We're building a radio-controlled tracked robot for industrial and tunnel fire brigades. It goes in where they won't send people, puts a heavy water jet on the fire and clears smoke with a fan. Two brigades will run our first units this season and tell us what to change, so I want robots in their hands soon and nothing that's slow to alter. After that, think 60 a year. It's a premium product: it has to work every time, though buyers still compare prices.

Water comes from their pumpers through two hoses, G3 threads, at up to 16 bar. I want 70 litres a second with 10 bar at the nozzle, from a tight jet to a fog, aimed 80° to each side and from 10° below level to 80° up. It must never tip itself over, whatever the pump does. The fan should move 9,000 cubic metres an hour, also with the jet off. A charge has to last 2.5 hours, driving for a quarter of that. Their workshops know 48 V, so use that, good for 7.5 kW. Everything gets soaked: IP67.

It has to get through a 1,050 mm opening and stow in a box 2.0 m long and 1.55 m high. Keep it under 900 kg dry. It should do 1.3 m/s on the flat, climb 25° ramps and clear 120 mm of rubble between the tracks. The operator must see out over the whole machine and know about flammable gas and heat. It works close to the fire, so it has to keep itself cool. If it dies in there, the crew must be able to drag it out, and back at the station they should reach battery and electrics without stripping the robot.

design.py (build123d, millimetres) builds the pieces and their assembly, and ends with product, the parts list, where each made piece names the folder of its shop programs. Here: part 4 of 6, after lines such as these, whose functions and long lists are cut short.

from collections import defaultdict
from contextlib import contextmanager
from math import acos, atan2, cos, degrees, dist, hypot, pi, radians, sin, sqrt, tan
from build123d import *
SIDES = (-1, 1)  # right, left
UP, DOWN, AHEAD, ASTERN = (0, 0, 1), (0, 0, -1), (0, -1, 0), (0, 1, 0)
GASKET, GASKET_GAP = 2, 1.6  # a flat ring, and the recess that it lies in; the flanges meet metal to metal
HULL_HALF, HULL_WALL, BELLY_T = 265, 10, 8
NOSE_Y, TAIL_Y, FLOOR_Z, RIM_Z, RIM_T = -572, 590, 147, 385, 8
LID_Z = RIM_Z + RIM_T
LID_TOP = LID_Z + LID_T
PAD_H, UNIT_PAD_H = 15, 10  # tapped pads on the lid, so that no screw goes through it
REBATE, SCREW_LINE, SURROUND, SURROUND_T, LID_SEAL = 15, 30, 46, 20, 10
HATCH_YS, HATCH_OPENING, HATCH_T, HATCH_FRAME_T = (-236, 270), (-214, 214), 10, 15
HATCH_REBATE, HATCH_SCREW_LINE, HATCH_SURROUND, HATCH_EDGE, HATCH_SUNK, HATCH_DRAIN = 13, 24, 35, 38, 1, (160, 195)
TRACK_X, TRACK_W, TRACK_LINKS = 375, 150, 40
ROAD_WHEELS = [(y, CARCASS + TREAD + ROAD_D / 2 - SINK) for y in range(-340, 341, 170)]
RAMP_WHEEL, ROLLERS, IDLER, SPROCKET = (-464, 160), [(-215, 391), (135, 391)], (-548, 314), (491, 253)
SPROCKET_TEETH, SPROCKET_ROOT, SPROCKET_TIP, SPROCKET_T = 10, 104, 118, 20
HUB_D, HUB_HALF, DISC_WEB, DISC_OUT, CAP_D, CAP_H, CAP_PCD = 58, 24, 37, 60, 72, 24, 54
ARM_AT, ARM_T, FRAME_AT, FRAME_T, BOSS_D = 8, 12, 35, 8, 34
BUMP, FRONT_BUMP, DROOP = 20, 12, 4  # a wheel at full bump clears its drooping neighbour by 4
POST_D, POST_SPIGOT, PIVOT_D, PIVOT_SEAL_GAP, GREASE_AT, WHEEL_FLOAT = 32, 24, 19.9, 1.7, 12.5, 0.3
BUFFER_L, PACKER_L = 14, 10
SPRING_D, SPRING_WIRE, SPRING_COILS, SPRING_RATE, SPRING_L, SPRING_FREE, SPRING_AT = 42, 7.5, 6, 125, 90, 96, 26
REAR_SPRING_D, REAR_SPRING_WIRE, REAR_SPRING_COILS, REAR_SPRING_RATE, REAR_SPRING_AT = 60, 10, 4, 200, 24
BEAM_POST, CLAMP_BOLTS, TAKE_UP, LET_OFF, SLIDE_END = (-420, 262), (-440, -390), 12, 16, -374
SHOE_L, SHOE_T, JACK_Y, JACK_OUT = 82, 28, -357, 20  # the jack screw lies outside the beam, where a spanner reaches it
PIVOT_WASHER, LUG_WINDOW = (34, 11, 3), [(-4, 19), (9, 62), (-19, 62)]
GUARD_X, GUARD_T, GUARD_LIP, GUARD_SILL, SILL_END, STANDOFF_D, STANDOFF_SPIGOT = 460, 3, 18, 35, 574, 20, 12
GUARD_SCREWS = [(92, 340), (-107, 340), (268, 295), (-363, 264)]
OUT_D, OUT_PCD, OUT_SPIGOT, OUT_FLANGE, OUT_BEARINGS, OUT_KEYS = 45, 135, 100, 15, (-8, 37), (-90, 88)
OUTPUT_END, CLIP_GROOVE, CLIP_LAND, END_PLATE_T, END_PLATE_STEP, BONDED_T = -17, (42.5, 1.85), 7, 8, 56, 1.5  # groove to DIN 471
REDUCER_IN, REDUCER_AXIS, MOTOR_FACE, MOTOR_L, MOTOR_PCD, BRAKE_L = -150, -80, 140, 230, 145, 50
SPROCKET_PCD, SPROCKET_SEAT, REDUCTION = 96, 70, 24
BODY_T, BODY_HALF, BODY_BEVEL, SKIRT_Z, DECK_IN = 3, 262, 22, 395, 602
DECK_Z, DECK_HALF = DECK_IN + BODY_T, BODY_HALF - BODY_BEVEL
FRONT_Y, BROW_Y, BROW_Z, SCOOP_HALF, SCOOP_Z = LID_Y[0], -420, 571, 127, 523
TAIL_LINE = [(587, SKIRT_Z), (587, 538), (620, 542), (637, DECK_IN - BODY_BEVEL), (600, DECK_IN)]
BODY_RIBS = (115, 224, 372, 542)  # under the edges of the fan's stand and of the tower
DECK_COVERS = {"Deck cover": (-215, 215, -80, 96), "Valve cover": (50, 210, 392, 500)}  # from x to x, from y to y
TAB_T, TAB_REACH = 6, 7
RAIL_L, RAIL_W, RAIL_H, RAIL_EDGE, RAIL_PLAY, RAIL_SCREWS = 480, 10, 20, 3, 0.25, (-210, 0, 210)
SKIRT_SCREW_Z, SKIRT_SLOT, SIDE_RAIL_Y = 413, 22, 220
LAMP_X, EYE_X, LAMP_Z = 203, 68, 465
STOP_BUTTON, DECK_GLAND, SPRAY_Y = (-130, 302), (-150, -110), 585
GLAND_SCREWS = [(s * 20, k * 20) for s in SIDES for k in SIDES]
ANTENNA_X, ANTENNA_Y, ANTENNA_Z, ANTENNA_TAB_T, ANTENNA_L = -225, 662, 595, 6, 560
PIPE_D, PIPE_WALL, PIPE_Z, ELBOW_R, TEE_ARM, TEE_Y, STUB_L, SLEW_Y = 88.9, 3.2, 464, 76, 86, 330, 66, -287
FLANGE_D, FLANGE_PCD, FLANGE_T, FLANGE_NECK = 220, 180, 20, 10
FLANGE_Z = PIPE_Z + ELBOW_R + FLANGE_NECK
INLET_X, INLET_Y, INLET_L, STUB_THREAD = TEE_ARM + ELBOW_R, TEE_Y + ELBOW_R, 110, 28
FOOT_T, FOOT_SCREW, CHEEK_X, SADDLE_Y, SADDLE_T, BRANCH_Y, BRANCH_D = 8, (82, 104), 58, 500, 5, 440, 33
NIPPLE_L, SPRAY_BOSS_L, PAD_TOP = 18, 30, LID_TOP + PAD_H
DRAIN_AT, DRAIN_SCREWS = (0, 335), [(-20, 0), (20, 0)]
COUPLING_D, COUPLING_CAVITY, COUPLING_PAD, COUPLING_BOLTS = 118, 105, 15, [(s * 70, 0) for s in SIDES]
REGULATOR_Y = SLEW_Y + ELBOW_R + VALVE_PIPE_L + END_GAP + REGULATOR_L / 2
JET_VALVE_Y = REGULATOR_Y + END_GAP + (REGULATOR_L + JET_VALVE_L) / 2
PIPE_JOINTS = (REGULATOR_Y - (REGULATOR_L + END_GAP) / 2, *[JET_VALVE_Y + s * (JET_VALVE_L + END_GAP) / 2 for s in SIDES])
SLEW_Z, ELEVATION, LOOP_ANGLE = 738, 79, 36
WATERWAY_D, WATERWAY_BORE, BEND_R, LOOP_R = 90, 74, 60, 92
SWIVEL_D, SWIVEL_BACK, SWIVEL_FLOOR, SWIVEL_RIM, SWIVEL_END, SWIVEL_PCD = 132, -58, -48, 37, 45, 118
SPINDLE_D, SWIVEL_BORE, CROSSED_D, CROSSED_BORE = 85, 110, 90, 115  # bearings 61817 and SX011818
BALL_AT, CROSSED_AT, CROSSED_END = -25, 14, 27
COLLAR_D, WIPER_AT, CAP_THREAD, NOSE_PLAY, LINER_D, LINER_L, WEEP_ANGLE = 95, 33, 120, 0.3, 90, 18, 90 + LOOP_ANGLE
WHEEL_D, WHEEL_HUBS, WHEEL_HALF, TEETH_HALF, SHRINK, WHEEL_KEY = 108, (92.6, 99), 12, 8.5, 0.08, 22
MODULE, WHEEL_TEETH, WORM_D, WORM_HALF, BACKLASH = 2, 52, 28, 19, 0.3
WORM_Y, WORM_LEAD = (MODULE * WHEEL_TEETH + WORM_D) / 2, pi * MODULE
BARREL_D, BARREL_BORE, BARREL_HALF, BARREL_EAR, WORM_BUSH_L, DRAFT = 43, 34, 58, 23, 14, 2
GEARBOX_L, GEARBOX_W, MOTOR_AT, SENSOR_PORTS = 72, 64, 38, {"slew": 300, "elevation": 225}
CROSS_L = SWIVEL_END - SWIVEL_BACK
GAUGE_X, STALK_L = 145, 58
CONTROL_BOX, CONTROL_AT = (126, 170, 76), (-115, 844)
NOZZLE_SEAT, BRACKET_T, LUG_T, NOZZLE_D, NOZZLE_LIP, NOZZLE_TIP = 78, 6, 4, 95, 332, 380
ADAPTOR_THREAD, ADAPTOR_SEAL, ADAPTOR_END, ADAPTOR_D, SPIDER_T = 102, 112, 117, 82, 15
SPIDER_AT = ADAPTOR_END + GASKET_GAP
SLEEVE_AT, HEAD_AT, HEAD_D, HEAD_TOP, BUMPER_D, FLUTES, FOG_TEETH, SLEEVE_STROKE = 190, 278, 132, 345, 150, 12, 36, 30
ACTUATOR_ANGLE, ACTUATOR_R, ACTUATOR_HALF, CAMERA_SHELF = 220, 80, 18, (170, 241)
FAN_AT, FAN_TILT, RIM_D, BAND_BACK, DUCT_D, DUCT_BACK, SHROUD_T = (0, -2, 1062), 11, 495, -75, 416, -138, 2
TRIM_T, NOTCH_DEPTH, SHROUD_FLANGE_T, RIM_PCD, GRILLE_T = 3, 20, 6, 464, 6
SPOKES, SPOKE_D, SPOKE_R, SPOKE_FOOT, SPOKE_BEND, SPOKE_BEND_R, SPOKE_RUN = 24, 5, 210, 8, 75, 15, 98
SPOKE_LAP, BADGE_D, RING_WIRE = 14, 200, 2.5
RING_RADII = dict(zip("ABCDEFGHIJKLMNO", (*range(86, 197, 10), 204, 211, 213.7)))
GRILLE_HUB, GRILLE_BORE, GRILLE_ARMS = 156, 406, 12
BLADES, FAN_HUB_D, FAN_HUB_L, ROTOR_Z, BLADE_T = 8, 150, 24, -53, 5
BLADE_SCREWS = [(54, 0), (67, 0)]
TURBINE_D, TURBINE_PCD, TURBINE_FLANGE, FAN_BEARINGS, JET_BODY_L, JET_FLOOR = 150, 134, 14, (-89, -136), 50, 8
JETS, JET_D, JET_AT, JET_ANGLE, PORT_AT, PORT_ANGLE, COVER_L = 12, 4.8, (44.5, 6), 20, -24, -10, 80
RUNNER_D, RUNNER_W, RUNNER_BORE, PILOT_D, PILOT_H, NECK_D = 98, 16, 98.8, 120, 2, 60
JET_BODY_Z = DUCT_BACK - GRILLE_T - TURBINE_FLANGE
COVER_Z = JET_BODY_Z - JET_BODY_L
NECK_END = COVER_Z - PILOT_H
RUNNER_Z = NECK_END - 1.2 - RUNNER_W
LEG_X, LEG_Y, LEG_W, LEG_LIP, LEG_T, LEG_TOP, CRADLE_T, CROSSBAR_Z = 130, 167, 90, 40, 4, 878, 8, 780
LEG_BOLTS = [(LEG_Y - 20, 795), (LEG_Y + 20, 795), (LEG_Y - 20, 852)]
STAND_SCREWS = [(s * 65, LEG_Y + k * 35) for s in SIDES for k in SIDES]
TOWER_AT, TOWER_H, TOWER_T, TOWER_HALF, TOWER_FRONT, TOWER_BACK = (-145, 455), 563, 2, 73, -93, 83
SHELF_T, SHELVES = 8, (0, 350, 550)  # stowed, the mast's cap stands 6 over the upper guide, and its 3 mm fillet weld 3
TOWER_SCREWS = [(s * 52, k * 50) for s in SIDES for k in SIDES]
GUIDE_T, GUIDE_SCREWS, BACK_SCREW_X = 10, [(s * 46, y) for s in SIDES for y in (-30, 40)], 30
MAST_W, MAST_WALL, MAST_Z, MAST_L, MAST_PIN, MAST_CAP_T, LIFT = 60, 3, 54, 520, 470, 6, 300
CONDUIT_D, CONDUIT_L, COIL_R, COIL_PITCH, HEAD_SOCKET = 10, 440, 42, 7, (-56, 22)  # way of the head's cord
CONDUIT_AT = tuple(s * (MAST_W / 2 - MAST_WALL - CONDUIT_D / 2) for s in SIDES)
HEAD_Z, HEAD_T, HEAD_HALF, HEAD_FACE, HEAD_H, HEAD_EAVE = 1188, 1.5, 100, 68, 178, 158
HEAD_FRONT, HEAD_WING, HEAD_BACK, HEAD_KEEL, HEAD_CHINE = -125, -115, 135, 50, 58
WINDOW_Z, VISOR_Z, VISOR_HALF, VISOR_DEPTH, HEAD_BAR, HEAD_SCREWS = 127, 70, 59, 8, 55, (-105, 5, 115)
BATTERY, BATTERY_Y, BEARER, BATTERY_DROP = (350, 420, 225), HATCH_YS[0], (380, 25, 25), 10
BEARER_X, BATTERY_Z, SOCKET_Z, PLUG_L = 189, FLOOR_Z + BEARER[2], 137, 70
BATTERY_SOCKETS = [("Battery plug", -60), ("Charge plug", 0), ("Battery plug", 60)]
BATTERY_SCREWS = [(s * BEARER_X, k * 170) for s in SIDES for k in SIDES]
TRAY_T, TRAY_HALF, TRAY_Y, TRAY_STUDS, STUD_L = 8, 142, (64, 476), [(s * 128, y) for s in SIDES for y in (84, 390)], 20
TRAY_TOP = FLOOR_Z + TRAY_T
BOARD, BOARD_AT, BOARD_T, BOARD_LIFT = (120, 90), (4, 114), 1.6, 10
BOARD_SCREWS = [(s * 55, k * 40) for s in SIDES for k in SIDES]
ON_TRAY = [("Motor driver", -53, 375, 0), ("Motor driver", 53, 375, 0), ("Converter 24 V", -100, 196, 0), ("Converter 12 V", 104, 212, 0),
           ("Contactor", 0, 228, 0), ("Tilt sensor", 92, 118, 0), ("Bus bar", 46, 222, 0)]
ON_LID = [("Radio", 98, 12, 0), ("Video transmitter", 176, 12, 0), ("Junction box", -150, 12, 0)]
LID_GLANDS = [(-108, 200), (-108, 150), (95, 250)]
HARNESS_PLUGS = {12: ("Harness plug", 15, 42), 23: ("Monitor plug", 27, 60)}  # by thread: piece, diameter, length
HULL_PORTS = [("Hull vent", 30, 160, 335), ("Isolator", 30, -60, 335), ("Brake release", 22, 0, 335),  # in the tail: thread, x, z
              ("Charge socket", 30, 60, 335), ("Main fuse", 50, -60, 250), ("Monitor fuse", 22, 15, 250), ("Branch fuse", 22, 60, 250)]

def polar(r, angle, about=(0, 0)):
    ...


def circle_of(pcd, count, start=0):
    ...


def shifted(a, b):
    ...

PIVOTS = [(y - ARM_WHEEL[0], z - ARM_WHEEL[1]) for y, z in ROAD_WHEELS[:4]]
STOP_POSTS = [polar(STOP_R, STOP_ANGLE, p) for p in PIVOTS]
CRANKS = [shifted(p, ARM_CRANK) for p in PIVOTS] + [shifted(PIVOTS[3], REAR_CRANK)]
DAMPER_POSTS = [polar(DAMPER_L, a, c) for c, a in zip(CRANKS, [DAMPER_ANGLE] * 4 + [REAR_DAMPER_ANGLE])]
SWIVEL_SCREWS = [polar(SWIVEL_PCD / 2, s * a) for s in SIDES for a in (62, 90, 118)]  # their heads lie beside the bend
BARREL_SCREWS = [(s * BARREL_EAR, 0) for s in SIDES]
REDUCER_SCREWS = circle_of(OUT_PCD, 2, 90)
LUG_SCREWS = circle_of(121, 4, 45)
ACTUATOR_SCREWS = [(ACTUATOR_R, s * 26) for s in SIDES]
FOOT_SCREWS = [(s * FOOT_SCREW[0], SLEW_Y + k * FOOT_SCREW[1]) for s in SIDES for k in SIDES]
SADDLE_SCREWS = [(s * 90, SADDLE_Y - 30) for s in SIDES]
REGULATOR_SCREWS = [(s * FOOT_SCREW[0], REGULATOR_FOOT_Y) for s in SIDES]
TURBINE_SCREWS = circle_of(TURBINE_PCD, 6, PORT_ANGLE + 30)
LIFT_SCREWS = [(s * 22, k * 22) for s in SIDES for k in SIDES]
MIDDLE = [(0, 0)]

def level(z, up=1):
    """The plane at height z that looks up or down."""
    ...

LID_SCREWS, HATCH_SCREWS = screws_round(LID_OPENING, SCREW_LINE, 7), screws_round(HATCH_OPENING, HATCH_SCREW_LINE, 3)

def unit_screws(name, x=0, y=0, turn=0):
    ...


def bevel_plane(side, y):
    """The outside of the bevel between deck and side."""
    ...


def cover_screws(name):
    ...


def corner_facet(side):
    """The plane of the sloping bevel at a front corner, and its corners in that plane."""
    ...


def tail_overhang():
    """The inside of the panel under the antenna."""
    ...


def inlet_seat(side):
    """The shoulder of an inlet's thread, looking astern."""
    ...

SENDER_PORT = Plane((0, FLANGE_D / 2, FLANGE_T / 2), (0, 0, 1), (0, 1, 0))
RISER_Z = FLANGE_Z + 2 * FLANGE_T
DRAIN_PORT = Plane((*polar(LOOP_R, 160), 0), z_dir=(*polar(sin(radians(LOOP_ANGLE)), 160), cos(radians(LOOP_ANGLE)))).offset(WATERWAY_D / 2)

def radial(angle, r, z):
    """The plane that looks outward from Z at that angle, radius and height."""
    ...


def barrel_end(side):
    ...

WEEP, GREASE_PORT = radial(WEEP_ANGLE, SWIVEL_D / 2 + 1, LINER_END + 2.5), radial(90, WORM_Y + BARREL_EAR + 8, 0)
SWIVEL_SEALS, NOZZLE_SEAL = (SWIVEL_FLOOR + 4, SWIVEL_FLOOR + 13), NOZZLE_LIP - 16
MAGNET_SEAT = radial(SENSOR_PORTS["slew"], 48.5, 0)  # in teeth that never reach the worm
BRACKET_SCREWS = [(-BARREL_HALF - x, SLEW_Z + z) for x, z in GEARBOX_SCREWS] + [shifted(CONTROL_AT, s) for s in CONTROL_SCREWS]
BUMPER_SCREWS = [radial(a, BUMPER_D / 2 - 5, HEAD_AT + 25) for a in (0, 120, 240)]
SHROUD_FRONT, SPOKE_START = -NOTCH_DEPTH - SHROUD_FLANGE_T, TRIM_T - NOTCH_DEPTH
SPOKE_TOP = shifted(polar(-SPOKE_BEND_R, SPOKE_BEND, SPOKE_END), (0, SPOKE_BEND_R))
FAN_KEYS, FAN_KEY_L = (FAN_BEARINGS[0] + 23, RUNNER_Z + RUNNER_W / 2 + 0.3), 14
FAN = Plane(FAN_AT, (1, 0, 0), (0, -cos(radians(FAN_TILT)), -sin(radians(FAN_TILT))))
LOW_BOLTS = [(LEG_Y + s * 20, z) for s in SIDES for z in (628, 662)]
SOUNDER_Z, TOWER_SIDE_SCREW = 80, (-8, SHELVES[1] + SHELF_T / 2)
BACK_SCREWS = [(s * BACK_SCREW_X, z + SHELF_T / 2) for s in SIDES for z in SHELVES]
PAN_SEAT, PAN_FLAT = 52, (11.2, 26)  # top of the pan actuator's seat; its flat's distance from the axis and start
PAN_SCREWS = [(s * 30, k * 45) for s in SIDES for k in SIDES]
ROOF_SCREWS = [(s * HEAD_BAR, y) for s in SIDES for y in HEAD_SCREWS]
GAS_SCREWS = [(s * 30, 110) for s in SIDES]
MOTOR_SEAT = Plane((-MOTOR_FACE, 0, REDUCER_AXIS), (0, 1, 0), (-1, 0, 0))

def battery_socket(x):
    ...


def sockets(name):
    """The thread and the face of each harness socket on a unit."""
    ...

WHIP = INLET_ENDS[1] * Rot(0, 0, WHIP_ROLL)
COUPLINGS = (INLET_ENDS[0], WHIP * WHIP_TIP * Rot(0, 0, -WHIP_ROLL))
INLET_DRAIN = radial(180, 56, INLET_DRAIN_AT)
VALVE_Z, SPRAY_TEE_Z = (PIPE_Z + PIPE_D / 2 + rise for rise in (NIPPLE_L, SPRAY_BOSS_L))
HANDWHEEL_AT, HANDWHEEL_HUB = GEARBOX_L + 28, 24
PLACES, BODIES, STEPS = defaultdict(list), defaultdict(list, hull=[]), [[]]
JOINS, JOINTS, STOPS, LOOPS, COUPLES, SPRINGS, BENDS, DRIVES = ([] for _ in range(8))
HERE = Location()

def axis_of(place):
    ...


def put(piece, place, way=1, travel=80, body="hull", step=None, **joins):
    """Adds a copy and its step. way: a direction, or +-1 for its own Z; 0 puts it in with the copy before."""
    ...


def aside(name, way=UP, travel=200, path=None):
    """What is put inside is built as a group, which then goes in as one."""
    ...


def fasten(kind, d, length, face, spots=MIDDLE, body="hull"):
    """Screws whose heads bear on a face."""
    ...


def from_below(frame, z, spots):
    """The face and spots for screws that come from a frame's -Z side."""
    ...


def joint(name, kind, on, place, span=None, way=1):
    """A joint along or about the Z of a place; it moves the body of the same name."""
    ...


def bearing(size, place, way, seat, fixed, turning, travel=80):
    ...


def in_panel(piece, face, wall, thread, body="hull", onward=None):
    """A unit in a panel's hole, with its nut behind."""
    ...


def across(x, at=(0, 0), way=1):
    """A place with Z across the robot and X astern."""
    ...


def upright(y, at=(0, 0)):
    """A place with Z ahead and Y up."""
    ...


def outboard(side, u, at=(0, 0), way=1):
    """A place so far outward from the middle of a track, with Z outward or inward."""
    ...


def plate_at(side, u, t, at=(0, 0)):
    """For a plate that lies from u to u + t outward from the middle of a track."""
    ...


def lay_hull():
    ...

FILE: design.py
def lay_drive(side, word):
    frame, turning, rotor = across(side * HULL_HALF, SPROCKET, side), f"{word} sprocket", f"{word} motor"
    out, seat = (side, 0, 0), TRACK_X - HULL_HALF - SPROCKET_T / 2
    motor = frame * MOTOR_SEAT.location
    with aside(f"{word} gear motor", path=[(-side * 60, 0, 0), (0, -37, 0), (0, 0, 300)]):
        put("Reducer case", frame)
        output, pinion = put("Reducer output", frame, 0, body=turning), put("Reducer input", motor, 0, body=rotor)
        stator, armature = put("Motor stator", motor), put("Motor rotor", motor, 0, body=rotor)
        put("Motor brake", motor * Pos(0, 0, MOTOR_L), 0)
        put("Motor encoder", motor * Pos(0, 0, MOTOR_L + BRAKE_L), 0)
        fasten("Cap screw", 8, 25, motor * Pos(0, 0, 12), circle_of(MOTOR_PCD, 4, 45))
    fasten("Cap screw", 6, 20, frame, REDUCER_SCREWS)  # with its spigot they hold the gear motor while the output housing is off
    with aside(f"{word} output", out, 200):
        housing = put("Output housing", frame)
        first = bearing(6209, frame * Pos(0, 0, OUT_BEARINGS[0]), -1, housing, "hull", turning)
        shaft = put("Output shaft", frame, 1, 240, turning, press=first)
        put("Circlip 45", frame * Pos(0, 0, OUT_BEARINGS[0] - 1.8), -1, 160, turning, snap=shaft)
        JOINS.append([bearing(6209, frame * Pos(0, 0, OUT_BEARINGS[1]), 1, housing, "hull", turning, 100), shaft, "press"])
        put("Output seal", frame * Pos(0, 0, 59.5), press=housing)
        put("Key 12x8x70", frame * radial(0, (OUT_D - 5) / 2 - 5, OUT_KEYS[0]).location, 1, 12, turning, press=shaft)
        put("Key 14x9x50", frame * radial(0, OUT_D / 2 - 5.5, OUT_KEYS[1]).location, 1, 12, turning, press=shaft)
        put("Output gasket", frame * Pos(0, 0, GASKET_GAP - GASKET), -1, 170)
    for k, spot in enumerate(circle_of(OUT_PCD, 6)):
        put("Bonded seal", frame * Pos(*spot, OUT_FLANGE), int(k == 0), 60)
    fasten("Cap screw", 10, 40, frame * Pos(0, 0, OUT_FLANGE + BONDED_T), circle_of(OUT_PCD, 6))
    put("Sprocket hub", frame, body=turning)
    end = frame * Pos(0, 0, seat + SPROCKET_T)
    for piece, z in (("Hub gasket", GASKET_GAP - GASKET), ("End plate", 0), ("Hub bolt seal", END_PLATE_T)):
        put(piece, end * Pos(0, 0, z), 1, 20, turning)
    fasten("Bolt", 12, 30, end * Pos(0, 0, END_PLATE_T + BONDED_T), body=turning)
    joint(turning, "hinge", "hull", across(side * TRACK_X, SPROCKET))
    joint(rotor, "hinge", "hull", motor)
    COUPLES.append({"follows": rotor, "drive": turning, "ratio": REDUCTION * side, "between": [pinion, output], "unit": True})
    # 3.5 kW at 3000 rpm is 11.1 N m; 24:1 at 94% gives 251 N m and 125 rpm: 1.5 m/s, and 4.4 kN from both tracks
    DRIVES.append({"joint": turning, "by": [stator, armature], "rated": 251, "peak": 450, "speed": 750, "brake": True})


def lay_disc(name, disc, side, at, way):
    """The inner or outer disc of a wheel, with its nut and cap."""
    end = outboard(side, 0, at, way)
    copy = put(disc, end, 1, 40, name)
    put("Nyloc nut M16", end * Pos(0, 0, DISC_WEB), 1, 25, name)
    put("Hub cap", end * Pos(0, 0, DISC_WEB), 1, 25, name)
    fasten("Sunk screw", 4, 30, end * Pos(0, 0, DISC_WEB + CAP_H), circle_of(CAP_PCD, 4, 45), name)
    return copy


def lay_wheel(name, disc, side, at, carrier):
    """Axle, bearings and inner disc on a welded hub; the outer disc waits for the track."""
    inner, outer = (outboard(side, 0, at, way) for way in SIDES)
    first = bearing(6204, inner * Pos(0, 0, HUB_HALF - 14), 1, None, carrier, name, 20)
    axle = put("Wheel axle", outer, 1, 90, name, press=first)
    JOINS.append([bearing(6204, outer * Pos(0, 0, HUB_HALF - 14), 1, None, carrier, name, 55), axle, "press"])
    lay_disc(name, disc, side, at, -1)
    joint(name, "hinge", carrier, across(side * TRACK_X, at))
    return name, disc, side, at


def lay_arm(side, word, k):
    """A swing arm with its wheel and its damper."""
    arm, cylinder, piston = (f"{word} {part} {k + 1}" for part in ("arm", "damper", "damper rod"))
    piece, bump = [("Front arm", FRONT_BUMP), *[("Swing arm", BUMP)] * 3, ("Rear arm", BUMP)][k]
    way, station, unit, spring_at = (-1, 3, "Rear damper", REAR_SPRING_AT) if k == 4 else (1, k, "Damper", SPRING_AT)
    pivot, crank, top = PIVOTS[station], CRANKS[k], DAMPER_POSTS[k]
    damper = Plane((side * TRACK_X, *top), (1, 0, 0), (0, crank[0] - top[0], crank[1] - top[1])).location
    joint(arm, "hinge", "hull", across(side * (TRACK_X + way * FRAME_AT / 2), pivot), [-DROOP, bump], -way)
    with aside(arm, (side, 0, 0), 130):
        plate = put(piece, plate_at(side, ARM_AT if way > 0 else -ARM_AT - ARM_T, ARM_T, pivot), body=arm)
        boss = put("Arm boss", outboard(side, way * PIVOT_SEAL_GAP, pivot, way), 1, 40, arm, weld=plate)
        put("Wheel hub", outboard(side, 0, ROAD_WHEELS[k]), 1, 60, arm, weld=plate)
        put("Arm bush", outboard(side, way * 0.2, pivot, way), 1, 40, arm, press=boss)
        for end, u in zip(SIDES, (PIVOT_SEAL_GAP / 2, FRAME_AT - PIVOT_SEAL_GAP / 2)):
            put("Pivot seal", outboard(side, way * u, pivot, way), end, 10, arm)
        with aside(cylinder, (-side * way, 0, 0), 50):
            case = put(f"{unit} body", damper, body=cylinder)
            put(f"{unit} rod", damper, 0, body=piston)
            seat = damper * Pos(0, 0, spring_at + SPRING_L - PACKER_L * (k == 0))
            if k == 0:
                put("Buffer packer", seat, 0, body=piston)
            BENDS.append([put(f"{unit} buffer", seat * Pos(0, 0, -BUFFER_L), 0, body=piston), case])
            spring = put(f"{unit} spring", damper * Pos(0, 0, spring_at), 0, body=cylinder)
        put("Shoulder screw", outboard(side, way * ARM_AT, crank, -way), 1, 35, arm)
        wheel = lay_wheel(f"{word} wheel {k + 1}", "Road wheel", side, ROAD_WHEELS[k], arm)
    joint(cylinder, "hinge", "hull", across(side * TRACK_X, top))
    joint(piston, "slide", cylinder, damper)
    LOOPS.append({"between": [piston, arm], "at": (side * TRACK_X, *crank), "axis": (1, 0, 0)})
    SPRINGS.append({"copy": spring, "from": [cylinder, (damper * Pos(0, 0, spring_at)).position],
                    "to": [piston, (damper * Pos(0, 0, spring_at + SPRING_L)).position]})
    stop = f"Stop post-{station + 1 + len(STOP_POSTS) * (side > 0)}"
    STOPS.extend({"joint": arm, "at": end, "between": [plate, stop]} for end in (-DROOP, bump))
    return wheel


def lay_running_gear(side, word):
    out, turning, beam_face = (side, 0, 0), f"{word} sprocket", ARM_AT + ARM_T
    wheels = [lay_arm(side, word, k) for k in (4, 3, 2, 1, 0)]
    with aside(f"{word} beam", out, 130):
        beam = put("Track beam", plate_at(side, ARM_AT, ARM_T))
        small = {f"{word} ramp wheel": RAMP_WHEEL, f"{word} roller 1": ROLLERS[0], f"{word} roller 2": ROLLERS[1]}
        for at in small.values():
            put("Wheel hub", outboard(side, 0, at), 1, 60, weld=beam)
        jack = Plane((side * (TRACK_X + beam_face + JACK_OUT), JACK_Y, IDLER[1]), UP, ASTERN)
        put("Jack block", jack, out, weld=beam)
        put("Beam boss", outboard(side, beam_face, BEAM_POST), weld=beam)
        with aside(f"{word} idler", (-side, 0, 0), 80):
            slide = put("Idler slide", plate_at(side, ARM_AT - ARM_T, ARM_T, IDLER))
            put("Wheel hub", outboard(side, 0, IDLER), 1, 60, weld=slide)
        put("Jack shoe", plate_at(side, beam_face, SHOE_T, (SLIDE_END, IDLER[1])), out)
        fasten("Bolt", 12, 50, outboard(side, beam_face + SHOE_T, (0, IDLER[1])), [(y, 0) for y in CLAMP_BOLTS])
        fasten("Bolt", 12, 50, jack.offset(SLIDE_END - JACK_Y + 50))  # it sets the track's tension, and the two bolts keep it
        wheels.append(lay_wheel(f"{word} idler", "Idler wheel", side, IDLER, "hull"))
        wheels += [lay_wheel(name, "Roller wheel", side, at, "hull") for name, at in small.items()]
    for k, spot in enumerate(DAMPER_POSTS):
        put("Post sleeve", outboard(side, beam_face, spot), int(k == 0), 30)
    with aside(f"{word} frame", out, 40):
        frame = put("Track frame", plate_at(side, FRAME_AT, FRAME_T))
        for k, spot in enumerate(GUARD_SCREWS):
            put("Guard standoff", outboard(side, FRAME_AT + FRAME_T, spot), int(k == 0), 20, weld=frame)
    for piece, spots, rise in (("Pivot washer", PIVOTS, 0), ("Grease bolt", PIVOTS, PIVOT_WASHER[2]), ("Bolt M10x25", STOP_POSTS, 0),
                               ("Bolt M8x20", DAMPER_POSTS, 0), ("Bolt M12x55", [BEAM_POST], 0)):
        for k, spot in enumerate(spots):
            put(piece, outboard(side, FRAME_AT + FRAME_T + rise, spot), int(k == 0), 60)
    # The track hangs round the loose sprocket, and both slide on with the idler let off: no lug crosses a disc, and no link a tooth
    with aside(f"{word} track", out, 200):
        track = put("Track", across(side * TRACK_X))
        sprocket = put("Sprocket", plate_at(side, -SPROCKET_T / 2, SPROCKET_T, SPROCKET), body=turning, step={"path": [(0, -120, 0), (side * 120, 0, 0)]})
    fasten("Cap screw", 10, 35, outboard(side, SPROCKET_T / 2, SPROCKET), circle_of(SPROCKET_PCD, 6), turning)
    for wheel in wheels:
        COUPLES.append({"follows": wheel[0], "drive": turning, "between": [lay_disc(*wheel, 1), sprocket], "belt": track})
    put(f"{word.title()} guard", Pos(side * (GUARD_X - GUARD_T), 0, 0), out, 40)
    for k, spot in enumerate(GUARD_SCREWS):
        put("Button screw M6x12", across(side * GUARD_X, spot, side), int(k == 0), 15)


def lay_units(units, z):
    for name, x, y, turn in units:
        put(name, Location((x, y, z), turn))
        fasten("Cap screw", 5, 10, level(z + 3), unit_screws(name, x, y, turn))


def lay_tail_ports(ports):
    for piece, thread, x, z in ports:
        in_panel(piece, Plane((x, TAIL_Y, z), (1, 0, 0), ASTERN), BELLY_T, thread, onward=(0, -60, 0))


def lay_lid():
    put("Lid gasket", Pos(0, 0, LID_Z - LID_SEAL))
    with aside("lid"):
        lid = put("Hull lid", Pos(0, 0, LID_Z))
        for place in (Pos(0, FRONT_Y, LID_TOP), *[Location((s * (BODY_HALF - RAIL_PLAY), SIDE_RAIL_Y, LID_TOP), s * 90) for s in SIDES]):
            put("Body rail", place, weld=lid)
        for piece, spots in (("Pedestal pad", FOOT_SCREWS + REGULATOR_SCREWS + SADDLE_SCREWS),
                             ("Unit pad", [s for unit in ON_LID for s in unit_screws(*unit)])):
            for k, spot in enumerate(spots):
                put(piece, Pos(*spot, LID_TOP), int(k == 0), 30, weld=lid)
    fasten("Cap screw", 8, 25, level(LID_TOP), LID_SCREWS)
    for spot in LID_GLANDS:
        put("Cable gland", Pos(*spot, LID_TOP))
    lay_units(ON_LID, LID_TOP + UNIT_PAD_H)


def lay_battery(hatch):  # it is plugged in through the rear hatch, with the main fuse out
    battery = Pos(0, BATTERY_Y, BATTERY_Z)
    for s in SIDES:
        put("Battery bearer", Location((s * BEARER_X, BATTERY_Y, FLOOR_Z), 90), weld=hatch)
    put("Battery", battery)
    fasten("Cap screw", 8, 16, battery * Pos(0, 0, 5), BATTERY_SCREWS)


def lay_tray(hatch):
    for k, spot in enumerate(TRAY_STUDS):
        put("Weld stud", Pos(*spot, FLOOR_Z), int(k == 0), weld=hatch)
    put("Tray", Pos(0, 0, FLOOR_Z))
    for k, spot in enumerate(TRAY_STUDS):
        put("Nyloc nut M8", Pos(*spot, TRAY_TOP), int(k == 0), 30)
    lay_units(ON_TRAY, TRAY_TOP)
    for k, spot in enumerate(BOARD_SCREWS):
        put("Board standoff", Pos(*shifted(BOARD_AT, spot), TRAY_TOP), int(k == 0), 10)
    put("Controller board", Pos(*BOARD_AT, TRAY_TOP + BOARD_LIFT))
    fasten("Cap screw", 3, 6, Pos(*BOARD_AT, TRAY_TOP + BOARD_LIFT + BOARD_T), BOARD_SCREWS)


def lay_hatch(name, y, lay_load):
    """A belly hatch goes up into the finished robot with its load on it."""
    place = Pos(0, y, FLOOR_Z)
    put("Hatch gasket", place * Pos(0, 0, BELLY_T - LID_SEAL), DOWN, 20)
    with aside(name, DOWN, 260):
        lay_load(put("Belly hatch", place))
        put("Drain plug", place * Pos(*HATCH_DRAIN) * level(-HATCH_T, -1).location, 1, 12)
    fasten("Sunk screw", 8, 20, *from_below(place, HATCH_SUNK - HATCH_T, HATCH_SCREWS))


def lay_electrics():
    lay_hatch("battery hatch", HATCH_YS[0], lay_battery)
    for piece, x in BATTERY_SOCKETS:
        put(piece, Pos(0, BATTERY_Y, BATTERY_Z) * battery_socket(x).location, step={"path": [(0, 120, 0), (0, 0, -200)]})
    lay_hatch("electrics hatch", HATCH_YS[1], lay_tray)


@contextmanager
def pipe_joint(y):
    """A grooved coupling: its gasket goes onto the pipe, the next length is put inside, and the halves are bolted on."""
    place = upright(y, (0, PIPE_Z))
    put("Coupling gasket", place, 1, 30)
    yield
    for turn, way in ((180, DOWN), (0, UP)):
        put("Coupling half", place * Rot(0, 0, turn), way, 20)
    fasten("Bolt", 10, 45, *from_below(Pos(0, y, PIPE_Z), -COUPLING_PAD, COUPLING_BOLTS))
    for k, (x, _) in enumerate(COUPLING_BOLTS):
        put("Nyloc nut M10", Pos(x, y, PIPE_Z + COUPLING_PAD), int(k == 0), 20)


def lay_water_main():
    """Fan and sprays branch off before jet valve and regulator, so they run on the full pressure, and with the jet shut.
    After use the valve stays open until the inlets' cocks run dry."""
    valve = upright(JET_VALVE_Y, (0, PIPE_Z))
    with aside("water main"):
        pipe = put("Main pipe", upright(TEE_Y - TEE_ARM, (0, PIPE_Z)))
        tee = put("Pipe tee", Pos(0, TEE_Y, PIPE_Z), ASTERN, weld=pipe)
        elbows = [put("Pipe elbow", Plane((s * TEE_ARM, INLET_Y, PIPE_Z), AHEAD, (0, 0, s)), (s, 0, 0), weld=tee) for s in SIDES]
        with aside("inlets", ASTERN):
            saddle = put("Pipe saddle", HERE)
            for s, elbow, branch in zip(SIDES, elbows, ("Spray boss", "Branch nipple")):
                inlet = put("Inlet pipe", Plane((s * INLET_X, INLET_Y, PIPE_Z), UP, ASTERN), (s, 0, 0), weld=[saddle, elbow])
                put("Inlet stub", inlet_seat(s), weld=inlet)
                put(branch, Pos(s * INLET_X, BRANCH_Y, PIPE_Z + PIPE_D / 2), weld=inlet)
        with pipe_joint(PIPE_JOINTS[2]):
            drive = [put("Jet valve", valve), put("Jet valve disc", valve, 0, body="jet valve")]
        with pipe_joint(PIPE_JOINTS[1]):
            put("Regulator", upright(REGULATOR_Y, (0, PIPE_Z)))
        with pipe_joint(PIPE_JOINTS[0]), aside("pedestal", AHEAD, 80):
            spool = put("Valve pipe", Plane((0, SLEW_Y + ELBOW_R, PIPE_Z), UP, ASTERN))
            elbow = put("Pipe elbow", Plane((0, SLEW_Y + ELBOW_R, PIPE_Z + ELBOW_R), AHEAD, (1, 0, 0)), AHEAD, weld=spool)
            flange = put("Main flange", Pos(0, SLEW_Y, FLANGE_Z), weld=elbow)
            for s in SIDES:
                cheek = put("Pedestal cheek", across(s * CHEEK_X - FOOT_T / 2, (SLEW_Y, PAD_TOP + FOOT_T)), DOWN, weld=flange)
                put("Pedestal foot", Location((0, SLEW_Y, PAD_TOP), 90 - 90 * s), DOWN, weld=cheek)
    fasten("Cap screw", 10, 20, level(PAD_TOP + FOOT_T), FOOT_SCREWS + REGULATOR_SCREWS)
    fasten("Cap screw", 10, 16, level(PAD_TOP + SADDLE_T), SADDLE_SCREWS)
    put("Fan valve", Pos(INLET_X, BRANCH_Y, VALVE_Z))
    put("Spray tee", Pos(-INLET_X, BRANCH_Y, SPRAY_TEE_Z))
    put("Pressure sender", Pos(0, SLEW_Y, FLANGE_Z) * SENDER_PORT.location, 1, 15)
    joint("jet valve", "hinge", "hull", across(0, (JET_VALVE_Y, PIPE_Z)), [0, 90])
    DRIVES.append({"joint": "jet valve", "by": drive, "rated": 60, "peak": 80, "speed": 15})  # 6 s to shut, which spares the hoses a surge


def lay_tower():
    base = Pos(*TOWER_AT, DECK_Z)
    with aside("tower"):
        shell = put("Tower shell", base)
        flank = put("Tower side", base, (1, 0, 0), weld=shell)
        for piece, z in zip(("Tower foot", "Tower shelf", "Tower top"), SHELVES):
            put(piece, base * Pos(0, 0, z), ASTERN, 190, weld=[shell, flank])
        for s in SIDES:
            fasten("Button screw", 4, 10, base * across(s * (TOWER_HALF + TOWER_T), TOWER_SIDE_SCREW, s))
        in_panel("Alarm", base * upright(TOWER_FRONT - TOWER_T, (0, SOUNDER_Z)), TOWER_T, 30)
        foot, cap = base * Pos(0, 0, SHELF_T), base * Pos(0, 0, MAST_Z + MAST_L)
        lift = [put("Lift actuator", foot, 1, 580), put("Lift rod", foot, 0, body="lift")]
        fasten("Cap screw", 6, 12, foot * Pos(0, 0, 6), LIFT_SCREWS)
        for piece in ("Head socket", "Head plug"):
            put(piece, foot * Pos(*HEAD_SOCKET), 1, 30)
        for z, step in zip(SHELVES[1:], ({"path": [(0, 0, 180), (0, 190, 0)]}, None)):
            put("Mast guide", base * Pos(0, 0, z + SHELF_T), step=step)
            fasten("Sunk screw", 5, 16, base * Pos(0, 0, z + SHELF_T + GUIDE_T), GUIDE_SCREWS)
        with aside("mast", UP, 560):
            mast = put("Mast", base * Location((0, 0, MAST_Z), 90), body="lift")
            put("Mast cap", cap, body="lift", weld=mast)
            conduit = put("Mast conduit", base * Pos(*CONDUIT_AT, MAST_Z), -1, CONDUIT_L + 10, "lift", weld=mast)
            put("Cord grip", base * Pos(*CONDUIT_AT, MAST_Z), -1, 15, "lift", press=conduit)
        put("Mast pin", base * upright(MAST_W / 2, (0, MAST_Z + MAST_PIN)), -1, 120, "lift", press=mast)
        put("Tower back", base * upright(TOWER_BACK + TOWER_T), -1)
        fasten("Button screw", 4, 10, *from_below(base * upright(TOWER_BACK + TOWER_T), 0, BACK_SCREWS))
    fasten("Cap screw", 8, 12, *from_below(base, -BODY_T, TOWER_SCREWS))
    joint("lift", "slide", "hull", cap, [0, LIFT])
    STOPS.extend({"joint": "lift", "at": end, "between": lift[::-1]} for end in (0, LIFT))
    DRIVES.append({"joint": "lift", "by": lift, "rated": 750, "peak": 1000, "speed": 20, "brake": True})  # no brake: its screw locks itself


def lay_head():
    head, cap = Pos(*TOWER_AT, HEAD_Z), Pos(*TOWER_AT, DECK_Z + MAST_Z + MAST_L)
    with aside("head", UP, 80):
        tub = put("Head tub", head, body="pan")
        face = put("Head face", head, AHEAD, body="pan", weld=tub)
        visor = put("Head visor", head, ASTERN, body="pan", weld=face)
        back = put("Head back", head * upright(HEAD_BACK + HEAD_T), -1, body="pan", weld=tub)
        for s in SIDES:
            put("Head bar", head * Pos(s * HEAD_BAR, 0, HEAD_H), body="pan", weld=[visor, back])
        drive = [put("Pan actuator", head, 1, 60, "pan"), put("Pan output", cap, 0, body="lift")]
        fasten("Button screw", 4, 10, *from_below(head, -HEAD_T, PAN_SCREWS), "pan")
        eye = head * upright(HEAD_FRONT + VISOR_DEPTH, (0, WINDOW_Z))
        put("Head bezel", eye, body="pan")
        in_panel("Camera", eye * Pos(0, 0, 2), 2 + HEAD_T, 50, "pan")
        put("Gas sensor", head * upright(HEAD_BACK, (0, GAS_SCREWS[0][1])), UP, 120, "pan")
        fasten("Button screw", 4, 10, *from_below(head * upright(HEAD_BACK + HEAD_T), 0, GAS_SCREWS), "pan")
    put("Lock nut M22", cap * Pos(0, 0, PAN_SEAT), 1, 140, "lift")
    put("Head roof", head, body="pan")
    fasten("Button screw", 4, 8, head * Pos(0, 0, HEAD_H + HEAD_T), ROOF_SCREWS, "pan")
    joint("pan", "hinge", "lift", head, [-170, 170])
    DRIVES.append({"joint": "pan", "by": drive[::-1], "rated": 6, "peak": 12, "speed": 45, "brake": True})  # no brake: its worm locks itself


def lay_stand():
    with aside("fan stand"):
        foot = put("Stand foot", Pos(0, 0, DECK_Z))
        for s in SIDES:
            put("Stand lug", across(s * (LEG_X - LEG_T) - max(s, 0) * CRADLE_T), UP, weld=foot)
        with aside("stand legs"):
            legs = [put("Stand leg", Location((LEG_X, LEG_Y, 0)))]
            bar = put("Stand crossbar", upright(LEG_Y - LEG_W / 2), weld=legs)
            put("Stand leg", Location((-LEG_X, LEG_Y, 0), 180), ASTERN, weld=bar)
        for s in SIDES:
            fasten("Bolt", 8, 12, across(s * LEG_X, way=s), [(y, s * z) for y, z in LOW_BOLTS])
    fasten("Cap screw", 8, 12, *from_below(HERE, DECK_IN, STAND_SCREWS))


def lay_body():
    front, tail_face = FRONT_Y - BODY_T, Plane((0, TAIL_LINE[0][0] + BODY_T, LAMP_Z), (1, 0, 0), ASTERN).location
    with aside("body", path=[(0, -2, 0), (0, 0, 260)]):  # lowered clear of the front rail, then pushed back against it
        shell = put("Body shell", HERE)
        for y in BODY_RIBS:
            put("Body rib", upright(y), DOWN, 220, weld=shell)
        for name in DECK_COVERS:
            for k, spot in enumerate(cover_screws(name)):
                put("Cover tab", Location((*spot, DECK_IN), 90 + 180 * k) * Pos(-TAB_REACH, 0, -TAB_T), -int(k == 0), 220, weld=shell)
        nose = put("Body nose", HERE, AHEAD, 140, weld=shell)
        tail = put("Body tail", HERE, ASTERN, weld=shell)
        for s in SIDES:
            put("Corner facet", corner_facet(s)[0], (s, 0, 1), weld=[shell, nose])
            put("Scoop cheek", across(s * SCOOP_HALF + min(s, 0) * BODY_T), UP, weld=nose)
        put("Antenna tab", Pos(ANTENNA_X, ANTENNA_Y, ANTENNA_Z), weld=tail)
        for s in SIDES:
            in_panel("Lamp", upright(front, (s * LAMP_X, LAMP_Z)), BODY_T, 63)
            in_panel("Spray nozzle", bevel_plane(s, SPRAY_Y), BODY_T, 10, onward=(0, -200, -200))
        in_panel("Antenna", Pos(ANTENNA_X, ANTENNA_Y, ANTENNA_Z + ANTENNA_TAB_T), ANTENNA_TAB_T, 16)
        put("Grommet", tail_overhang().location * Pos(ANTENNA_X, 0), -1, 10)
        for eye in (upright(front, (EYE_X, LAMP_Z)), tail_face):
            put("Camera bezel", eye)
            in_panel("Camera", eye * Pos(0, 0, 2), 2 + BODY_T, 50)
        in_panel("Obstacle sensor", upright(front, (-EYE_X, LAMP_Z)), BODY_T, 30)
        in_panel("Stop button", Pos(*STOP_BUTTON, DECK_Z), BODY_T, 22)
        with aside("gland plate", UP, 20):
            put("Gland plate", Pos(*DECK_GLAND, DECK_Z))
            in_panel("Cable gland", Pos(*DECK_GLAND, DECK_Z + BODY_T), BODY_T, 25)
        fasten("Button screw", 4, 8, Pos(*DECK_GLAND, DECK_Z + BODY_T), GLAND_SCREWS)
        put("Drain outlet", Pos(*DRAIN_AT, DECK_Z))
        fasten("Cap screw", 8, 12, *from_below(HERE, DECK_IN, [shifted(DRAIN_AT, s) for s in DRAIN_SCREWS]))
        lay_stand()
        lay_tower()
    fasten("Button screw", 6, 12, upright(front), [(x, SKIRT_SCREW_Z) for x in RAIL_SCREWS])
    for s in SIDES:
        fasten("Button screw", 6, 12, across(s * HULL_HALF, (SIDE_RAIL_Y, SKIRT_SCREW_Z), s), [(y, 0) for y in RAIL_SCREWS])
    for s in SIDES:  # on the stubs, so that a torn tail hose does not empty the main
        put("Check valve", inlet_seat(s))
        put("Drain cock", inlet_seat(s) * INLET_DRAIN.location, 1, 12)
    put("Tail hose", WHIP, 1, 120)
    for place in COUPLINGS:
        put("Hose inlet", place)
    for name, x, y, _ in ON_LID:
        for thread, face in sockets(name):
            way_out = [face.z_dir * 15, (0, 0, 50), *[(0, 60, 0)] * (face.z_dir.Y < 0), (0, 0, 150)]
            put(HARNESS_PLUGS[thread][0], Pos(x, y, LID_TOP + UNIT_PAD_H) * face.location, step={"path": way_out})
    for name in DECK_COVERS:
        put(name, Pos(0, 0, DECK_IN), 1, 40)
        fasten("Sunk screw", 4, 8, level(DECK_Z), cover_screws(name))


def ring_height(r):
    """Where a ring of the front guard lies on the spokes: on their knees, or on the slope beyond."""
    reach, out = SPOKE_BEND_R + (SPOKE_D + RING_WIRE - 0.08) / 2, r - SPOKE_R + SPOKE_BEND_R
    angle = min(acos(max(out / reach, 0)), radians(SPOKE_BEND))
    return SPOKE_FOOT + (reach - out * cos(angle)) / sin(angle)


def lay_fan_guard(fan):
    with aside("fan guard", FAN.z_dir, 40):
        rim = put("Guard rim", fan * Pos(0, 0, -NOTCH_DEPTH))
        spokes = [put("Guard spoke", fan * Rot(0, 0, 360 * k / SPOKES), int(k == 0), 20, weld=rim) for k in range(SPOKES)]
        for z in (SPOKE_START / 2, 0):  # two more of the largest close the notches
            put("Guard ring O", fan * Pos(0, 0, z), 1, 50, weld=spokes[::2])
        for letter, r in reversed(RING_RADII.items()):
            if r > BADGE_D / 2:
                put(f"Guard ring {letter}", fan * Pos(0, 0, ring_height(r)), 1, 50, weld=spokes[::2])
        put("Guard disc", fan * Pos(0, 0, SPOKE_TOP[1] + SPOKE_D / 2), 1, 20, weld=spokes)
    fasten("Button screw", 6, 10, fan * Pos(0, 0, SPOKE_START), circle_of(RIM_PCD, 4, 45))
    for k in range(4):
        put("Rim segment", fan * Location((0, 0, -NOTCH_DEPTH), 90 * k), int(k == 0), 40)
    fasten("Button screw", 5, 30, fan, circle_of(RIM_PCD, 8, 22.5))

def lay_fan():
    fan = FAN.location

    def at(z, turn=0):
        return fan * Location((0, 0, z), turn)

    with aside("fan", UP, 140):
        flange = put("Shroud flange", at(SHROUD_FRONT))
        duct, band = (put(piece, at(0, -90), -1, 150, weld=flange) for piece in ("Fan duct", "Shroud band"))
        put("Shroud back", at(BAND_BACK - SHROUD_T), -1, weld=[duct, band])
        grille = put("Fan grille", at(DUCT_BACK - GRILLE_T), -1, weld=duct)
        for k, letter in enumerate(letter for letter, r in RING_RADII.items() if r < GRILLE_BORE / 2):
            put(f"Guard ring {letter}", at(DUCT_BACK - GRILLE_T - RING_WIRE / 2), -int(k == 0), 20, weld=grille)
        for s in SIDES:
            put("Fan cradle", across(s * (LEG_X - LEG_T) - max(s, 0) * CRADLE_T), -FAN.y_dir, weld=duct)
        with aside("turbine shaft", -FAN.z_dir, 130):
            housing = put("Turbine housing", fan)
            first = bearing(6004, at(FAN_BEARINGS[0]), 1, housing, "hull", "fan")
            shaft = put("Fan shaft", fan, -1, 190, "fan", press=first)
            JOINS.append([bearing(6004, at(FAN_BEARINGS[1]), -1, housing, "hull", "fan", 130), shaft, "press"])
            put("Circlip 20", at(FAN_BEARINGS[1] - 1.25), -1, 120, "fan", snap=shaft)
            put("Turbine seal", at(NECK_END), -1, 50, press=housing)
            put("Neck seal", at(NECK_END + JET_FLOOR / 2), -1, 50)
        put("Turbine gasket", at(JET_BODY_Z - PILOT_H - GASKET), -1, 100)
        jets = put("Jet body", at(JET_BODY_Z), -1, 100)
        for z in FAN_KEYS:
            put("Key 5x5x14", fan * radial(0, 5.5, z).location, 1, 10, "fan", press=shaft)
        runner = put("Turbine runner", at(RUNNER_Z), -1, 40, "fan")
        with aside("fan rotor", FAN.z_dir, 100):  # balanced as a whole to ISO 21940 G 6.3, by spot drilling the hub
            put("Fan hub", at(ROTOR_Z), body="fan")
            for k in range(BLADES):
                blade = at(ROTOR_Z + BLADE_T / 2, 360 * k / BLADES)
                put("Fan blade", blade, 1, 30, "fan")
                fasten("Cap screw", 5, 16, blade * Pos(0, 0, BLADE_T / 2), BLADE_SCREWS, "fan")
        for face in (level(RUNNER_Z, -1), level(ROTOR_Z)):
            put("Washer M12", fan * face.location, 1, 25, "fan")
            put("Nyloc nut M12", fan * face.offset(2.5).location, 1, 25, "fan")
        put("Turbine gasket", at(COVER_Z - PILOT_H - GASKET), -1, 40)
        put("Turbine cover", at(COVER_Z), -1, 40)
        fasten("Cap screw", 6, 80, *from_below(fan, COVER_Z - 10, TURBINE_SCREWS))
        put("Mist lance", fan * radial(180, TURBINE_D / 2, JET_BODY_Z + PORT_AT).location, 1, 20)
        lay_fan_guard(fan)
    for s in SIDES:
        fasten("Bolt", 8, 12, across(s * LEG_X, way=s), [(y, s * z) for y, z in LEG_BOLTS])
    for piece in ("Supply hose", "Return hose"):
        put(piece, HERE, step={"in_place": "threaded"})
    joint("fan", "hinge", "hull", at(FAN_BEARINGS[0]))
    # With 1.0 MPa in the main the jets pass 7.2 L/s at 35 m/s. The buckets run at 17 m/s and keep three quarters of the relative speed:
    # 8.3 N m at 3600 rpm (3.1 kW), 18 N m stalled. The blades then move 10,000 m3/h against the 790 Pa of both guards and the outlet (2.2 kW)
    DRIVES.append({"joint": "fan", "by": [jets, runner], "rated": 8.3, "peak": 18, "speed": 21600})


SLEW = Plane((0, SLEW_Y, SLEW_Z), (-1, 0, 0), DOWN).location
CROSS_Z = SLEW_Z - SWIVEL_BACK + BEND_R
LOOP_WAY = Vector(0, *polar(1, LOOP_ANGLE))
LOOP = Plane(Vector(BEND_R + CROSS_L, SLEW_Y, CROSS_Z) - LOOP_WAY * LOOP_R, LOOP_WAY, LOOP_WAY.cross(Vector(1, 0, 0)))
TRUNNION = Vector(0, SLEW_Y, CROSS_Z) - LOOP_WAY * 2 * LOOP_R
TILT = Plane(TRUNNION + Vector(BEND_R + SWIVEL_END, 0, 0), LOOP_WAY, (-1, 0, 0)).location
NOZZLE = Plane(TRUNNION, (1, 0, 0), (0, *polar(1, 180 - ELEVATION))).location
ACTUATOR = NOZZLE * Location((0, 0, NOZZLE_SEAT + BRACKET_T), ACTUATOR_ANGLE)
CONTROL = Pos(CONTROL_AT[0], SLEW_Y + WORM_Y + GEARBOX_W / 2 - CONTROL_BOX[1] / 2, CONTROL_AT[1])


def dress_spindle(frame, spindle, body):
    """Wiper, cap, bearings, worm wheel, reference magnet and seal go onto a swivel's spindle from its nose.
    The crossed roller bearing takes the water's thrust (9 kN at 16 bar) and the jet's moment (520 N m); the ball bearing steadies the seal."""
    put("Swivel wiper", frame * Pos(0, 0, WIPER_AT), -1, body=body)
    put("Swivel cap", frame, -1, 90, "slew")
    JOINS.append([bearing("SX011818", frame * Pos(0, 0, CROSSED_AT), -1, None, "slew", body), spindle, "press"])
    put(f"Key 8x5x{WHEEL_KEY}", frame * radial(0, SPINDLE_D / 2 - 3, 0).location, 1, 10, body, press=spindle)
    wheel = put("Worm wheel", frame, -1, 55, body, press=spindle)
    put("Magnet", frame * MAGNET_SEAT.location, 1, 12, body, glue=wheel)
    JOINS.append([bearing(61817, frame * Pos(0, 0, BALL_AT), -1, None, "slew", body), spindle, "press"])
    put("Circlip 85", frame * Pos(0, 0, BALL_AT - 3.05), -1, 20, body, snap=spindle)
    put("Swivel seal", frame * Pos(0, 0, SWIVEL_SEALS[1]), -1, 10, body)
    return wheel


def close_swivel(frame, name, wheel, speed):
    """Puts the housing on, and fits the worm and its gearmotor."""
    turning, far, near = f"{name} worm", frame * barrel_end(-1).location, frame * barrel_end(1).location
    with aside(f"{name} housing", -axis_of(frame), 90):
        housing = put("Swivel housing", frame, body="slew")
        put("Seal liner", frame * Pos(0, 0, SWIVEL_FLOOR), -1, 25, "slew", press=housing)
        put("Grease nipple", frame * GREASE_PORT.location, 1, 10, "slew")
    shaft = near * Rot(0, 0, 180)
    worm = put("Worm", shaft * Pos(0, 0, -BARREL_HALF), body=turning, step={"from": axis_of(near), "travel": 120, "lead": WORM_LEAD, "at": near.position})
    for end in (far, near):
        put("Worm bush", end * Pos(0, 0, -WORM_BUSH_L), 1, 60, "slew", press=housing)
    put("Worm cover", far, 1, 10, "slew")
    fasten("Cap screw", 5, 12, far * Pos(0, 0, 4), BARREL_SCREWS, "slew")
    motor = [put("Gearmotor case", near, 1, 50, "slew"), put("Gearmotor shaft", shaft, 0, body=turning)]
    fasten("Cap screw", 5, 80, near * Pos(0, 0, GEARBOX_L), BARREL_SCREWS, "slew")
    for use, angle in SENSOR_PORTS.items():
        put("Hall switch" if use == name else "Port plug", frame * radial(angle, SWIVEL_D / 2 + 1, 0).location, 1, 15, "slew")
    joint(turning, "hinge", "slew", near * Pos(0, 0, -BARREL_HALF))
    COUPLES.append({"follows": turning, "drive": name, "ratio": WHEEL_TEETH, "between": [worm, wheel]})
    # 3 N m from the gearmotor, 52:1 at 40%. There is no brake: the worm's lead angle of 4 degrees holds the joint
    DRIVES.append({"joint": name, "by": motor, "rated": 62, "peak": 124, "speed": speed, "brake": True})


def lay_nozzle():
    put("Nozzle bracket", NOZZLE, 1, 30, "elevation")
    put("Adaptor seal", NOZZLE * Pos(0, 0, ADAPTOR_SEAL), 1, 10, "elevation")
    put("Spider washer", NOZZLE * Pos(0, 0, SPIDER_AT - GASKET), body="elevation")
    put("Stem spider", NOZZLE * Pos(0, 0, SPIDER_AT), body="elevation")
    put("Baffle stem", NOZZLE, 1, 20, "elevation")
    put("Nozzle body", NOZZLE, 1, 270, "elevation")
    put("Sleeve seal", NOZZLE * Pos(0, 0, NOZZLE_SEAL), 1, 40, "elevation")
    actuator = [put("Sleeve actuator", ACTUATOR, body="elevation"), put("Sleeve rod", ACTUATOR * Pos(ACTUATOR_R, -ACTUATOR_HALF), 0, body="sleeve")]
    fasten("Cap screw", 5, 12, *from_below(ACTUATOR, -BRACKET_T, ACTUATOR_SCREWS), "elevation")
    sleeve = NOZZLE * Rot(0, 0, ACTUATOR_ANGLE)
    with aside("sleeve", axis_of(NOZZLE), 160):
        put("Nozzle sleeve", sleeve, body="sleeve")
        put("Sleeve lug", sleeve * Pos(0, 0, HEAD_AT - LUG_T), -1, 100, "sleeve")
        fasten("Cap screw", 5, 12, *from_below(sleeve, HEAD_AT - LUG_T, LUG_SCREWS), "sleeve")
        put("Fog bumper", sleeve, body="sleeve")
        for seat in BUMPER_SCREWS:
            fasten("Button screw", 5, 10, sleeve * seat.location, body="sleeve")
    fasten("Cap screw", 5, 12, sleeve * Pos(ACTUATOR_R, -ACTUATOR_HALF, HEAD_AT), body="sleeve")
    put("Baffle", NOZZLE, 1, 50, "elevation")
    shelf = NOZZLE * Pos(0, *CAMERA_SHELF)
    put("Nozzle camera", shelf * Pos(0, 0, BRACKET_T), body="elevation")
    fasten("Cap screw", 6, 12, *from_below(shelf, 0, MIDDLE), "elevation")
    joint("sleeve", "slide", "elevation", NOZZLE * Pos(0, 0, HEAD_AT), [0, SLEEVE_STROKE])
    STOPS.extend({"joint": "sleeve", "at": end, "between": actuator[::-1]} for end in (0, SLEEVE_STROKE))
    DRIVES.append({"joint": "sleeve", "by": actuator, "rated": 500, "peak": 750, "speed": 8, "brake": True})  # no brake: its screw locks itself


def lay_monitor():
    base = Pos(0, SLEW_Y, RISER_Z)
    gauge = Plane((GAUGE_X, SLEW_Y, CROSS_Z), (1, 0, 0), (0, *polar(1, LOOP_ANGLE + 90))).offset(WATERWAY_D / 2)
    joint("slew", "hinge", "hull", SLEW, [-90, 90], -1)
    joint("elevation", "hinge", "slew", TILT, [-15 - ELEVATION, 90 - ELEVATION])
    put("Flange gasket", Pos(0, SLEW_Y, FLANGE_Z + FLANGE_T - GASKET))
    with aside("riser"):
        flange = put("Monitor flange", base * Pos(0, 0, -FLANGE_T))
        riser = put("Riser", base, weld=flange)
        for k in range(4):
            put("Riser gusset", base * Rot(0, 0, 90 * k) * upright(3, (WATERWAY_D / 2, 0)), UP, 120, weld=[flange, riser])
        spindle = put("Swivel spindle", SLEW, -1, weld=riser)
        slew_wheel = dress_spindle(SLEW, spindle, "hull")
    fasten("Bolt", 16, 40, base, circle_of(FLANGE_PCD, 8, 22.5))  # from above, before the rest of the monitor is built up over them
    close_swivel(SLEW, "slew", slew_wheel, 24)
    with aside("waterway", UP, 120):
        elbow = put("Monitor elbow", Plane((BEND_R, SLEW_Y, CROSS_Z - BEND_R), (-1, 0, 0), ASTERN), body="slew")
        cross = put("Cross pipe", Plane((BEND_R, SLEW_Y, CROSS_Z), gauge.z_dir, (1, 0, 0)), body="slew", weld=elbow)
        put("Gauge stalk", gauge, body="slew", weld=cross)
        bend = put("Return bend", LOOP, (1, 0, 0), body="slew", weld=cross)
        for frame, pipe in ((SLEW, elbow), (TILT, bend)):
            put("Swivel flange", frame, 1, 30, "slew", weld=pipe)
        for frame in (SLEW, TILT):
            put("Swivel seal", frame * Pos(0, 0, SWIVEL_SEALS[0]), 1, 10, "slew")
    fasten("Cap screw", 6, 20, *from_below(SLEW, SWIVEL_BACK, SWIVEL_SCREWS), "slew")
    with aside("outlet", path=[(-9, 0, 0), (0, -250, 0)]):
        elbow = put("Monitor elbow", NOZZLE * Plane((BEND_R, 0, BEND_R), (-1, 0, 0), AHEAD).location, body="elevation")
        put("Nozzle adaptor", NOZZLE, body="elevation", weld=elbow)
        tilt_wheel = dress_spindle(TILT, put("Swivel spindle", TILT, -1, body="elevation", weld=elbow), "elevation")
        close_swivel(TILT, "elevation", tilt_wheel, 10)
    fasten("Cap screw", 6, 20, *from_below(TILT, SWIVEL_BACK, SWIVEL_SCREWS), "slew")
    lay_nozzle()
    put("Gauge", gauge.offset(STALK_L), 1, 15, "slew")
    put("Drain cock", LOOP.location * DRAIN_PORT.location, 1, 12, "slew")
    wheel = SLEW * barrel_end(1).location * Location((0, 0, HANDWHEEL_AT), 180)
    put("Handwheel", wheel, 1, 30, "slew worm")
    fasten("Cap screw", 6, 16, wheel * Pos(0, 0, HANDWHEEL_HUB + 4), body="slew worm")
    bracket = upright(SLEW_Y + WORM_Y + GEARBOX_W / 2 + BRACKET_T)
    put("Control bracket", bracket, -1, body="slew")
    fasten("Cap screw", 5, 12, *from_below(bracket, 0, BRACKET_SCREWS[:2]), "slew")
    put("Control box", CONTROL, (-1, 0, 0), body="slew")
    fasten("Cap screw", 5, 12, *from_below(bracket, 0, BRACKET_SCREWS[2:]), "slew")


def lay_robot():
    words = dict(zip(SIDES, ("right", "left")))
    lay_hull()
    lay_tail_ports(HULL_PORTS[:1])  # the vent's nut lies behind a reducer
    for side, word in words.items():
        lay_drive(side, word)
    lay_tail_ports(HULL_PORTS[1:])
    lay_lid()
    lay_water_main()
    lay_body()
    lay_head()
    lay_monitor()
    lay_fan()
    for side, word in words.items():
        lay_running_gear(side, word)
    lay_electrics()


def copies(piece, shape):
    return [place * shape for place in PLACES[piece]]


# ======== What each piece is

ORANGE, BLACK, GREY, DARK = "#f4732a paint", "#1b1b1d paint", "#46474a paint", "#202022 plastic"
S235, S355, DC01, SS304 = "mild steel S235", "structural steel S355", "steel DC01", "stainless steel 304"
SS420, AL6061, A356, BRONZE = "stainless steel 420", "aluminium 6061-T6", "aluminium A356", "phosphor bronze"
